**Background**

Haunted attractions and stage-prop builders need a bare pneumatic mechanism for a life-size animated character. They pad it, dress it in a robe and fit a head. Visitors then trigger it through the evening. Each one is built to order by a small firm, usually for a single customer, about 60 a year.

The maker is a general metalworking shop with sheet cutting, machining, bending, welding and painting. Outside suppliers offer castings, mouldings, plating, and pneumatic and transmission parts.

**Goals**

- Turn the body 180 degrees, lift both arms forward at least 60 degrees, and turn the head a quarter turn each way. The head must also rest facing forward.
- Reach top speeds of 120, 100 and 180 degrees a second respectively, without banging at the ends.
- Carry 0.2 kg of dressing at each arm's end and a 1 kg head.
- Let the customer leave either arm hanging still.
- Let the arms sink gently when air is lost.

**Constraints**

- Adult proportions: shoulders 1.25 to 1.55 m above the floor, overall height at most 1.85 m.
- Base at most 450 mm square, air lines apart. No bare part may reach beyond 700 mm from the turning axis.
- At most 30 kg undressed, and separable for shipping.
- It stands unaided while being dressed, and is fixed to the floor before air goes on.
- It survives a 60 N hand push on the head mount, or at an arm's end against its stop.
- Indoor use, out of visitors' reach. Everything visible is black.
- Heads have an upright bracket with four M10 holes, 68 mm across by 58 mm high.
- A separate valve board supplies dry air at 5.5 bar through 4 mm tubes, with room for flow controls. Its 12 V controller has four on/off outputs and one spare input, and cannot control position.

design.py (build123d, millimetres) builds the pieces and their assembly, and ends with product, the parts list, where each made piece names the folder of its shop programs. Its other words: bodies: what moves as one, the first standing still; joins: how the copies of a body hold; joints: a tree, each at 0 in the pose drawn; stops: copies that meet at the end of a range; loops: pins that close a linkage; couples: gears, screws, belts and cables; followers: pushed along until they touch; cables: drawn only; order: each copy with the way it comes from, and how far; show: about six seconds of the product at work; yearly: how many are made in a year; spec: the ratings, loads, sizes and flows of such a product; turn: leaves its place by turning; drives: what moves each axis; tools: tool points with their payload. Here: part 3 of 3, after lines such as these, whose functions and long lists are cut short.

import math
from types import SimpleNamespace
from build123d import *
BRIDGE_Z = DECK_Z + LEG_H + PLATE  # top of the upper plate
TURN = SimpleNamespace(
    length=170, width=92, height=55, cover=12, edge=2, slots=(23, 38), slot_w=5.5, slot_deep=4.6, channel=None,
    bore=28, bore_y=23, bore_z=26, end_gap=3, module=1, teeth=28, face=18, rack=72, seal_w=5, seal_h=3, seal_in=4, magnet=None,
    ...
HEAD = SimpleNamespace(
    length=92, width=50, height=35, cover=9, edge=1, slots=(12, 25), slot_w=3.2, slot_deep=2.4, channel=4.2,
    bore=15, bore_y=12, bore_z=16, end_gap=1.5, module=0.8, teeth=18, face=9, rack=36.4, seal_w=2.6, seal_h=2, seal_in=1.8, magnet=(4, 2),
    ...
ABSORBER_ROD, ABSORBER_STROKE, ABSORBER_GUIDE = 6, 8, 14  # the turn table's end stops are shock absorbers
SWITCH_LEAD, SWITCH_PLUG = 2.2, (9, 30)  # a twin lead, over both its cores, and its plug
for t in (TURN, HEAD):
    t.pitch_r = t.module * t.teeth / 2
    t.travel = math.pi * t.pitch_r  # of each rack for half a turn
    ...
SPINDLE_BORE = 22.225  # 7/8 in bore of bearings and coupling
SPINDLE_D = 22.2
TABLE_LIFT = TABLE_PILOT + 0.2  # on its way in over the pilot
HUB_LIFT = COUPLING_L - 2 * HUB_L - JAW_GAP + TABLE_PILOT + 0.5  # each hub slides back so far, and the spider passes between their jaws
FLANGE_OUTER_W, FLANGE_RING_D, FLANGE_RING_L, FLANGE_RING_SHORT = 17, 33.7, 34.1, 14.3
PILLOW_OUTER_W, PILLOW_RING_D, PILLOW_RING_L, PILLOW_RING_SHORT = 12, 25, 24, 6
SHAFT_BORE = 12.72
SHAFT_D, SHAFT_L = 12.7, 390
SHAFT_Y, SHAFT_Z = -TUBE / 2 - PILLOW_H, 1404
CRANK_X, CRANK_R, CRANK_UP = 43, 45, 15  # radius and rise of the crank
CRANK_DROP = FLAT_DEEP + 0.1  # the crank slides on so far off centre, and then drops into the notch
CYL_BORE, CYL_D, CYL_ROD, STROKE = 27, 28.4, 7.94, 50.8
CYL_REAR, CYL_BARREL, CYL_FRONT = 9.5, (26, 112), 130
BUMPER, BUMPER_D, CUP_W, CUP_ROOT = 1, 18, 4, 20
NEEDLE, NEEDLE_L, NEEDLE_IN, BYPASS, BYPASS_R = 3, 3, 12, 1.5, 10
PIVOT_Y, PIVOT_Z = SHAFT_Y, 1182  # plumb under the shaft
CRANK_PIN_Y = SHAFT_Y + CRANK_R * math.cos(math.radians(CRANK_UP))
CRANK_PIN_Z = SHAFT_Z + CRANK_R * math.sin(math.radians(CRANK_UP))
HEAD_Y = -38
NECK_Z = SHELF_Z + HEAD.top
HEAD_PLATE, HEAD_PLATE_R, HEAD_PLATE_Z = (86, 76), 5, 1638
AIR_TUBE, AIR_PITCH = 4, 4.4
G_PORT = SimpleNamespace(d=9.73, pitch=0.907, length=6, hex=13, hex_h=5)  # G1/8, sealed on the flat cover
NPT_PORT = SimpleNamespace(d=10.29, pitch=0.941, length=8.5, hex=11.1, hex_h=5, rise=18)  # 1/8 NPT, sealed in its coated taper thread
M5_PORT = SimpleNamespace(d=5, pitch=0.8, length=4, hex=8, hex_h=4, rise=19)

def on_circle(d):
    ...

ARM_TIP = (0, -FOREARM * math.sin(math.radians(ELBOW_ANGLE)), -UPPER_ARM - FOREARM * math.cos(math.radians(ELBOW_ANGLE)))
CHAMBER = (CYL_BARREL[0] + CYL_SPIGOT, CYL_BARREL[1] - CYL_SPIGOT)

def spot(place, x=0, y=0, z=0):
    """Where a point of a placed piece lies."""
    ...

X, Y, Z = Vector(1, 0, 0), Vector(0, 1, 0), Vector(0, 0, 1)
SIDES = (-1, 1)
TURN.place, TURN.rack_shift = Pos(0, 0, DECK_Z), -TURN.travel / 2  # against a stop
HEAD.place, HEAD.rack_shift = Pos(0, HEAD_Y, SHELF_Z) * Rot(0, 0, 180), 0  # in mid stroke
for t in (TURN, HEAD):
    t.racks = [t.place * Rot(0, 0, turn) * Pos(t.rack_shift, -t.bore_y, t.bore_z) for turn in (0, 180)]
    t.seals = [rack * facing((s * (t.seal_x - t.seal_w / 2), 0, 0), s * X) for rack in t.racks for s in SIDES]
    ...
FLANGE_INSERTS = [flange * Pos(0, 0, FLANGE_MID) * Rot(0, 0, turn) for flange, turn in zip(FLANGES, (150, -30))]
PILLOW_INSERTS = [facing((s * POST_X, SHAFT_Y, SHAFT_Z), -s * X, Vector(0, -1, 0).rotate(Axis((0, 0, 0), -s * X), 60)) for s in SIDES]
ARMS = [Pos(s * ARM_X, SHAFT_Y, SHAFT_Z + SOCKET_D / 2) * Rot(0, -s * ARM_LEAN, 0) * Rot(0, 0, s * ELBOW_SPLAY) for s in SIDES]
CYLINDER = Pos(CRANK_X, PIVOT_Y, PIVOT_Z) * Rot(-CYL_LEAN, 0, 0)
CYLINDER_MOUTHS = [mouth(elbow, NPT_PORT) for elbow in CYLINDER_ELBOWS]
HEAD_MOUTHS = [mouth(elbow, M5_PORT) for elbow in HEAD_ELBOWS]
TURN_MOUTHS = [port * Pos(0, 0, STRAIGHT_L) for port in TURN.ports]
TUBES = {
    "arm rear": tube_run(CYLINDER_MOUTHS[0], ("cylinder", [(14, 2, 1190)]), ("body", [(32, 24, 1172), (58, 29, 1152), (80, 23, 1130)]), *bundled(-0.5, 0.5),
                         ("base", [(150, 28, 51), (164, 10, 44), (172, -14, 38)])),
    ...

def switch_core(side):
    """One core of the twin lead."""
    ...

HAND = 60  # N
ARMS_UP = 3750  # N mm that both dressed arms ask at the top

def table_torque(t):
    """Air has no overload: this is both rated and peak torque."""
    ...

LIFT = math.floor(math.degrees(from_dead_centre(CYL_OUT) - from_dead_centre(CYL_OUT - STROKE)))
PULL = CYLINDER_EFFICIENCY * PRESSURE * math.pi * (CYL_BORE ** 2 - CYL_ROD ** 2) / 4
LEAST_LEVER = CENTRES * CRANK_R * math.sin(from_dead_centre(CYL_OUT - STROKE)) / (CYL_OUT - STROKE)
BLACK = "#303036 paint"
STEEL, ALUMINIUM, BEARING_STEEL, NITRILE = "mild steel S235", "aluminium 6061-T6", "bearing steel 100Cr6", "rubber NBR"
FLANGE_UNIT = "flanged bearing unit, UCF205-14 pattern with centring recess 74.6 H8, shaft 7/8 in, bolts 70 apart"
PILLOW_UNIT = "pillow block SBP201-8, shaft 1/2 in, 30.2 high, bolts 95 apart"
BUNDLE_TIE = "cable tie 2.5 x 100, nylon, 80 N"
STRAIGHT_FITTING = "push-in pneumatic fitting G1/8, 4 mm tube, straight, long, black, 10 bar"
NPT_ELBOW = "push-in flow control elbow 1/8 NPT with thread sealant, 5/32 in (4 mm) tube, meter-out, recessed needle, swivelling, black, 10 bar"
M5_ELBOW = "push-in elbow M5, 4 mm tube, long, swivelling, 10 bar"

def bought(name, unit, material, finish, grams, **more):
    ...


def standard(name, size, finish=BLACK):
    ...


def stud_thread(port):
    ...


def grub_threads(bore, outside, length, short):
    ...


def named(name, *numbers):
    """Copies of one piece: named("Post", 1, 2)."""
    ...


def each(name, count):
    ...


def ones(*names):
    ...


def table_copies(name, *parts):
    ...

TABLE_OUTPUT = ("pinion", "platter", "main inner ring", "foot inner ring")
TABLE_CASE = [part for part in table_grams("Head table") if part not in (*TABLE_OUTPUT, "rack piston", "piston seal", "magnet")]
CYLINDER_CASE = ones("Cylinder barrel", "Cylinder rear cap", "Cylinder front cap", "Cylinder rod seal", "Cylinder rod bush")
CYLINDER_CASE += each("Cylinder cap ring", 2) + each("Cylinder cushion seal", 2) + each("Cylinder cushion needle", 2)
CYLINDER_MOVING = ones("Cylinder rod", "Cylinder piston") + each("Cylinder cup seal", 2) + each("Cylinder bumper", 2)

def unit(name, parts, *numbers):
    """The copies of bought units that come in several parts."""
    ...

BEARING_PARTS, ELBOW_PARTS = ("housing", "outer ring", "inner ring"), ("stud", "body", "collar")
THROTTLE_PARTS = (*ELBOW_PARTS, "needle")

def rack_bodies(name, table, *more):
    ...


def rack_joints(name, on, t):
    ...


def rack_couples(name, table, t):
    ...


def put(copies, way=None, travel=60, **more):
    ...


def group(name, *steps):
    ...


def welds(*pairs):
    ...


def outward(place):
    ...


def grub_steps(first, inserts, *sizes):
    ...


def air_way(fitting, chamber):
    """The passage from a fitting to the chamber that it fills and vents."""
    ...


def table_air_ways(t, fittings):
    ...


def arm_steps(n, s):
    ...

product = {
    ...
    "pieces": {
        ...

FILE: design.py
        **bought("Flange bearing inner ring", FLANGE_UNIT, BEARING_STEEL, BLACK, 120, threads=grub_threads(SPINDLE_BORE, FLANGE_RING_D, FLANGE_RING_L, FLANGE_RING_SHORT)),
        **bought("Pillow block housing", PILLOW_UNIT, "cast iron", BLACK, 400),
        **bought("Pillow block outer ring", PILLOW_UNIT, BEARING_STEEL, BLACK, 50),
        **bought("Pillow block inner ring", PILLOW_UNIT, BEARING_STEEL, BLACK, 58, threads=grub_threads(SHAFT_BORE, PILLOW_RING_D, PILLOW_RING_L, PILLOW_RING_SHORT)),
        **bought("Straight fitting body", STRAIGHT_FITTING, "brass", BLACK, 13, threads=stud_thread(G_PORT)),
        **bought("Straight fitting collar", STRAIGHT_FITTING, "pom", "black plastic", 0.2),
        **bought("Cylinder elbow stud", NPT_ELBOW, "brass", BLACK, 9, threads=stud_thread(NPT_PORT)),
        **bought("Cylinder elbow needle", NPT_ELBOW, "brass", BLACK, 0.4),
        **bought("Cylinder elbow body", NPT_ELBOW, "pbt", "black plastic", 3),
        **bought("Cylinder elbow collar", NPT_ELBOW, "pom", "black plastic", 0.2),
        **bought("Head elbow stud", M5_ELBOW, "brass", BLACK, 2.5, threads=stud_thread(M5_PORT)),
        **bought("Head elbow body", M5_ELBOW, "pbt", "black plastic", 3),
        **bought("Head elbow collar", M5_ELBOW, "pom", "black plastic", 0.2),
        **bought("Cable tie", "cable tie 3.6 x 200, nylon, 180 N", "pa66", "black plastic", 0.96, flexible=True),
        **bought("Bundle tie", BUNDLE_TIE, "pa66", "black plastic", 0.2, flexible=True),
        **bought("Wide bundle tie", BUNDLE_TIE, "pa66", "black plastic", 0.2, flexible=True),
        **bought("Arm tag", "tag sleeve for 4 mm tube, black, raised letter A", "PVC", "black plastic", 0.6),
        **bought("Turn tag", "tag sleeve for 4 mm tube, black, raised letter T", "PVC", "black plastic", 0.6),
        **bought("Head tag", "tag sleeve for 4 mm tube, black, raised letter H", "PVC", "black plastic", 0.6),
        **bought("Wide washer", "flat washer 3/8 in USS, 11 x 25.4 x 2", "steel", BLACK, 6.5),
        **bought("Washer M10", "small washer ISO 7092 M10, 10.5 x 18 x 1.6", "steel", BLACK, 2.1),
        **standard("Table bolt", "ISO4017 M10x80"), **standard("Flange bolt", "ISO4017 M10x50"), **standard("Pillow bolt", "ISO4017 M10x55"),
        **standard("Head table screw", "ISO4762 M6x45"),
        # These have no lock nut, and go in with medium thread locker
        **standard("Foot bolt", "ISO4017 M8x16"), **standard("Drive screw", "ISO4762 M8x16"), **standard("Neck screw", "ISO7380 M5x12"),
        **standard("Socket screw", "ISO4026 M6x6", "blackened steel"), **standard("Grub screw", "ISO4026 M6x6", "blackened steel"),
        **standard("Hub screw", "ISO4026 M6x8", "blackened steel"), **standard("Collar screw", "ISO4026 M6x10", "blackened steel"),

        **standard("Lock nut M10", "ISO7040 M10"), **standard("Lock nut M6", "ISO7040 M6"),
        **standard("Washer M8", "ISO7089 M8"), **standard("E-clip", "DIN6799 4", "blackened steel"),
    },
    "bodies": {
        "base": each("Side rail", 2),
        "body": [*table_copies("Turn table", *TABLE_OUTPUT), *table_copies("Head table", *TABLE_CASE),
                 *ones("Drive disc", "Drive stub", "Coupling spider", "Lock collar", "Collar screw", "Spindle", "Thrust collar", "Spindle plate",
                       "Foot plate", "Cross bar", "Head shelf", "Cylinder stub", "Pivot pin", "Centre switch", "Centre switch screw"),
                 *[copy for name in ("Coupling hub", "Key", "Hub screw", "Flange bearing inner ring", "Spindle gusset", "Post", "Shelf rib", "Fixed stud", "Cylinder lug",
                                     "Pillow block housing", "Pillow block outer ring", "Head table screw", "Lock nut M6", "E-clip") for copy in each(name, 2)],
                 *[copy for name in ("Washer M8", "Drive screw", "Grub screw", "Foot bolt", "Post sleeve", "Pillow bolt") for copy in each(name, 4)],
                 *each("Wide washer", 8), *named("Lock nut M10", 7, 8, 9, 10), *unit("Head elbow", ELBOW_PARTS, 1, 2), *each("Cable tie", 3)],
        "arms": [*ones("Shoulder shaft", "Crank"), *named("Grub screw", 5, 6, 7, 8), *each("Socket screw", 4),
                 *[copy for name in ("Pillow block inner ring", "Arm socket", "Arm rod", "Arm gusset") for copy in each(name, 2)]],
        "head": [*table_copies("Head table", *TABLE_OUTPUT), *ones("Neck disc", "Neck rod", "Head plate"), *each("Neck screw", 4)],
        "cylinder": [*CYLINDER_CASE, *unit("Cylinder elbow", THROTTLE_PARTS, 1, 2)],
        "piston": [*CYLINDER_MOVING, *ones("Jam nut", "Rod clevis", "Clevis pin"), *named("E-clip", 3, 4)],
        **rack_bodies("turn", "Turn table"),
        **rack_bodies("head", "Head table", "magnet"),
        **{f"absorber {n}": named("Turn table absorber rod", n) for n in (1, 2)},
    },
    # Welds are MIG, made before paint and before any bought part goes on: fillets, but dressed flush on the base rails and post sleeves
    "joins": welds(
        (each("Side rail", 2), each("Cross rail", 2) + ones("Lower plate")),
        (each("Bridge leg", 2), ones("Lower plate", "Upper plate")),
        (ones("Name tag"), ones("Upper plate")),
        (ones("Drive disc"), ones("Drive stub")),
        (ones("Spindle"), ones("Thrust collar", "Spindle plate") + each("Spindle gusset", 2)),
        (ones("Spindle plate"), each("Spindle gusset", 2)),
        (each("Post", 2), ones("Foot plate", "Cross bar")),
        (ones("Cross bar"), ones("Head shelf") + each("Shelf rib", 2)),
        (ones("Head shelf"), each("Shelf rib", 2)),
        (["Post-1"], ["Fixed stud-1", *named("Post sleeve", 1, 2)]),
        (["Post-2"], ["Fixed stud-2", "Cylinder stub-1", *named("Post sleeve", 3, 4)]),
        (ones("Cylinder stub"), each("Cylinder lug", 2)),
        (ones("Shoulder shaft"), ones("Crank")),
        *[(named("Arm rod", n), named("Arm socket", n) + named("Arm gusset", n)) for n in (1, 2)],
        *[(named("Arm socket", n), named("Arm gusset", n)) for n in (1, 2)],
        (ones("Neck rod"), ones("Neck disc", "Head plate")),
    ) + [[tie, "Post-2", "tie"] for tie in each("Cable tie", 3)] + [["Table pilot-1", "Lower plate-1", "press"]]
    + [[f"Absorber cap-{n}", f"Turn table absorber body-{n}", "press"] for n in (1, 2)]
    # These come fitted inside bought units, where a platter is screwed to its pinion and a bumper snaps on
    + [[f"{table} {part}-1", f"{table} pinion-1", "press"] for table in ("Turn table", "Head table") for part in ("foot inner ring", "platter")]
    + [[bumper, "Cylinder piston-1", "press"] for bumper in each("Cylinder bumper", 2)]
    + [[*unit("Head table", ("stop buffer", "stop screw"), n), "press"] for n in (1, 2)],
    "joints": [
        {"name": "turn", "type": "hinge", "on": "base", "moves": "body", "at": [0, 0, BRIDGE_Z], "axis": [0, 0, 1], "range": [0, 180]},
        {"name": "lift", "type": "hinge", "on": "body", "moves": "arms", "at": [0, SHAFT_Y, SHAFT_Z], "axis": [-1, 0, 0], "range": [0, LIFT]},
        {"name": "head", "type": "hinge", "on": "body", "moves": "head", "at": [0, HEAD_Y, NECK_Z], "axis": [0, 0, 1], "range": [-90, 90]},
        {"name": "cylinder swing", "type": "hinge", "on": "body", "moves": "cylinder", "at": [CRANK_X, PIVOT_Y, PIVOT_Z], "axis": [1, 0, 0]},
        {"name": "stroke", "type": "slide", "on": "cylinder", "moves": "piston", "at": list(spot(CYLINDER, z=CYL_FRONT)), "axis": list(outward(CYLINDER)), "range": [-STROKE, 0]},
        *rack_joints("turn", "base", TURN),
        *rack_joints("head", "body", HEAD),
        *[{"name": f"absorber {n}", "type": "slide", "on": "base", "moves": f"absorber {n}", "at": list(spot(stop)), "axis": [1, 0, 0], "range": [-out, ABSORBER_STROKE - out]}
          for n, stop, out in zip((1, 2), TURN.stops, (0, ABSORBER_STROKE))],
    ],
    "followers": [{"joint": f"absorber {n}", "between": unit("Turn table", ("absorber rod", "rack piston"), n), "toward": 1} for n in (1, 2)],
    "loops": [{"between": ["piston", "arms"], "at": [CRANK_X, CRANK_PIN_Y, CRANK_PIN_Z], "axis": [1, 0, 0]}],
    "couples": rack_couples("turn", "Turn table", TURN) + rack_couples("head", "Head table", HEAD),
    # The stroke is 0.1 longer than the whole degrees of the lift take, and the head's buffers are drawn without their squeeze
    "stops": [
        *[{"joint": "turn", "at": at, "between": unit("Turn table", ("rack piston", "absorber body"), n)} for n, at in ((1, 0), (2, 180))],
        *[{"joint": "head", "at": at, "between": unit("Head table", ("rack piston", "stop buffer"), n)} for n, at in ((1, -90), (2, 90))],
        {"joint": "lift", "at": 0, "between": ["Cylinder bumper-2", "Cylinder front cap-1"]},
        {"joint": "lift", "at": LIFT, "between": ["Cylinder bumper-1", "Cylinder rear cap-1"]},
    ],
    # The lift is rated at its least lever, arms up, and peaks at its best. Speeds are the highest in the stroke, as set on the flow controls
    "drives": [
        {"joint": "turn", "by": ones("Turn table barrel", "Turn table platter"), "rated": table_torque(TURN), "peak": table_torque(TURN), "speed": 120, "brake": False},
        {"joint": "lift", "by": ones("Cylinder barrel", "Cylinder rod"), "rated": round(PULL * LEAST_LEVER / 1000, 1), "peak": round(PULL * CRANK_R / 1000, 1), "speed": 100, "brake": False},
        {"joint": "head", "by": ones("Head table barrel", "Head table platter"), "rated": table_torque(HEAD), "peak": table_torque(HEAD), "speed": 180, "brake": False},
    ],
    "tools": [*[{"on": f"Arm rod-{n}", "at": list(spot(arm, *ARM_TIP)), "payload_kg": 0.2} for n, arm in enumerate(ARMS, 1)],
              {"on": "Head plate-1", "at": [0, HEAD_Y, HEAD_PLATE_Z], "payload_kg": 1}],
    # Supply, all on the separate valve board: dry air at 5.5 bar through a regulator and a lockable soft-start and dump valve, which is
    # the stop; 12 V, 2 A from a 110 V adapter for the four-channel controller, the beam sensor and four valve coils of 0.25 A.
    # Every line has a meter-out flow control between valve and drive: the cylinder's in its elbows, the tables' at the board's outlets.
    # So a dump is throttled too, and the arms sink no faster than they are lowered. On a restart the soft start fills slowly,
    # and an axis that is off its home end creeps there before full pressure comes on.
    # Channel 1, 5/2 valve, tags T: "turn front" and "turn back" to the turn table.
    # Channel 2, 5/2 valve, tags A: "arm front" lifts, "arm rear" lowers.
    # Channels 3 and 4, 5/3 valve with both lines under pressure in its middle, tags H: "head front" and "head rear". A coil runs the
    # head to its left or right stop. To face forward it always comes from the +90 stop, and the controller drops the coil when the centre
    # switch closes, 10 degrees early (its second input, 12 V, 10 mA, by the twin lead and M8 plug; not read in other moves): the equal
    # pistons then balance, and their seals' 0.4 N m stop and hold the head.
    # Each tube is polyurethane 4 x 2.5, good for 8 bar. The tubes run on to the board, and end here at their tags;
    # the coil lies loose and is held to the base as drawn
    "cables": [*[{"d": AIR_TUBE, "finish": "black plastic", "through": through} for through in TUBES.values()],
               *[{"d": SWITCH_LEAD / 2, "finish": "black rubber", "through": switch_core(s)} for s in SIDES]],
    # Tables, bearing units and the cylinder come whole and go in as one. Bearings and drives get a last coat of black in place
    "order": [
        put("Side rail-1"), put(each("Cross rail", 2), X), put("Side rail-2", X), put("Lower plate-1", Z),
        put(each("Bridge leg", 2), Z), put("Upper plate-1", Z), put("Name tag-1", Z),
        # The upper plate's bore and the pilot's hole are cut in line in the welded base: ring and pilot put bearings and table on one axis.
        # The holes of the table's bolts come from the same jig as the pilot's
        put("Table pilot-1", Z, 20), put(unit("Flange bearing", BEARING_PARTS, 1), Z), put(each("Flange bolt", 4), Z, 70),
        group("lower bearing", put(unit("Flange bearing", BEARING_PARTS, 2)), put("Centring ring-1", Z, 20)),
        put("@lower bearing", -Z), put(named("Lock nut M10", 3, 4, 5, 6), -Z, 30),
        group("spindle", put("Spindle-1"), put("Thrust collar-1", Z, 90), put("Spindle plate-1", Z, 30), put(each("Spindle gusset", 2), -Y)),
        put("@spindle", Z, 140), *grub_steps(1, FLANGE_INSERTS, SPINDLE_D, FLANGE_RING_L, FLANGE_RING_SHORT),
        put("Lock collar-1", -Z), put("Collar screw-1", Y, 20), put("Key-2", X, 20), put("Coupling hub-2", -Z, 40),
        group("drive flange", put("Drive disc-1"), put("Drive stub-1", Z, 30)),
        group("turn drive",
              put(table_copies("Turn table")), put(unit("Straight fitting", ("body", "collar"), 1, 2), -X, 30), put(each("Absorber cap", 2), -X, 40),
              put("@drive flange", Z, 30), put(each("Drive screw", 4), Z, 40), put("Key-1", X, 20),
              put("Coupling hub-1", Z, 40)),
        # Both hubs are slid back on their keys while the drive goes in. The spider follows once the table is down on its pilot, and the hubs close on it
        put("@turn drive", path=[[0, 0, TABLE_LIFT], [0, -120, 0]], aside={"Coupling hub-2": [0, 0, HUB_LIFT]}),
        put("Coupling spider-1", -Y, aside={"Coupling hub-1": [0, 0, -HUB_LIFT], "Coupling hub-2": [0, 0, HUB_LIFT]}), put(each("Hub screw", 2), X, 20),
        put(each("Washer M10", 2), Z, 20), put(each("Table bolt", 2), Z, 90), put(named("Lock nut M10", 1, 2), -Z, 20),
        group("trunk",
              put("Foot plate-1"), put(each("Post", 2), Z), put(each("Post sleeve", 4), -Y, 40), put("Cross bar-1", Z), put("Head shelf-1", Z), put(each("Shelf rib", 2), -Y),
              put("Fixed stud-1", -X), put("Fixed stud-2", X), put("Cylinder stub-1", -Y), put(each("Cylinder lug", 2), Z, 40)),

        put("@trunk", Z), put(each("Washer M8", 4), Z, 20), put(each("Foot bolt", 4), Z, 30),
        group("crank shaft", put("Shoulder shaft-1"), put("Crank-1", path=[[0, -CRANK_DROP, 0], [170, 0, 0]])),
        group("shoulder", put("@crank shaft"), put(unit("Pillow block", BEARING_PARTS, 1), -X, 140), put(unit("Pillow block", BEARING_PARTS, 2), X, 140)),
        put("@shoulder", -Y, 90), put(each("Wide washer", 4), -Y, 20), put(each("Pillow bolt", 4), -Y, 70),
        put(named("Wide washer", 5, 6, 7, 8), Y, 30), put(named("Lock nut M10", 7, 8, 9, 10), Y, 30),
        group("lift drive",
              put(CYLINDER_CASE + CYLINDER_MOVING), put("Jam nut-1", outward(CYLINDER), 30), put("Rod clevis-1", outward(CYLINDER), 30),
              put(unit("Cylinder elbow", THROTTLE_PARTS, 1, 2), -X, 30)),
        put("@lift drive", Y, 70), put(ones("Pivot pin", "Clevis pin"), -X, 30), put(each("E-clip", 4), Y, 20),
        # The shaft is locked in its bearings only now, where the pinned cylinder has put its crank
        *grub_steps(5, PILLOW_INSERTS, SHAFT_D, PILLOW_RING_L, PILLOW_RING_SHORT),
        group("head stalk", put("Neck disc-1"), put("Neck rod-1", Z, 30), put("Head plate-1", Y, 30)),
        put(table_copies("Head table"), Z), put(each("Head table screw", 2), Z), put(each("Lock nut M6", 2), -Z, 20),
        put(ones("Centre switch", "Centre switch screw"), -X, 70), put(unit("Head elbow", ELBOW_PARTS, 1, 2), X, 30), put("@head stalk", Z, 30),
        *[put(f"Neck screw-{n}", path=[[0, 0, 20], [3 * x, 3 * y, 0]]) for n, (x, y) in enumerate(on_circle(HEAD.circle), 1)],
        *arm_steps(1, -1), *arm_steps(2, 1),
        put(each("Cable tie", 3) + each("Bundle tie", 2) + ones("Wide bundle tie"), in_place="tied"), put("Switch plug-1", Z, 40),
        # A tag slides on along its tube, before the tube is laid down
        *[put(each(f"{pair} tag", 2), Z, 40) for pair in ("Arm", "Turn", "Head")],
    ],
    "show": [
        {"move": {"turn": 180}, "seconds": 2.5},
        {"move": {"turn": 0, "head": -90}, "seconds": 2.5},
        {"move": {"lift": LIFT, "head": 90}, "seconds": 1.5},
        {"move": {"lift": 0, "head": 0}, "seconds": 1.1},
    ],
    "spec": {
        "grams": 22000,
        # Each table stalled without friction, and a hand on the head plate and on an arm. The stalled cylinder takes an arm rod
        # to 0.3 of yield; a hand at its tip, against a stop, takes the rod to 0.83 and the shoulder shaft to 0.76. The hand on the head plate
        # puts 380 N on the head table's main bearing and 320 N on its foot bearing, whose static ratings are about 2600 and 600 N
        "loads": [*[{"joint": name, "newton_metres": round(table_torque(t) / t.efficiency, 1)} for name, t in (("turn", TURN), ("head", HEAD))],
                  {"joint": "lift", "newtons": HAND}, {"on": "Head plate-1", "newtons": HAND, "way": [0, 1, 0], "at": [0, HEAD_Y, HEAD_PLATE_Z]}],
        "work": [{"drive": "stroke", "by": "fluid", "out": "lift", "travel": LIFT, "newtons": ARMS_UP, "rated": round(PULL)}],
        "flows": [*table_air_ways(TURN, TURN_MOUTHS), *table_air_ways(HEAD, HEAD_MOUTHS),
                  air_way(CYLINDER_MOUTHS[0], spot(CYLINDER, z=CHAMBER[0] + STROKE / 2)),
                  air_way(CYLINDER_MOUTHS[1], spot(CYLINDER, y=BYPASS_R, z=CHAMBER[1] - BUMPER / 2))],
    },
}
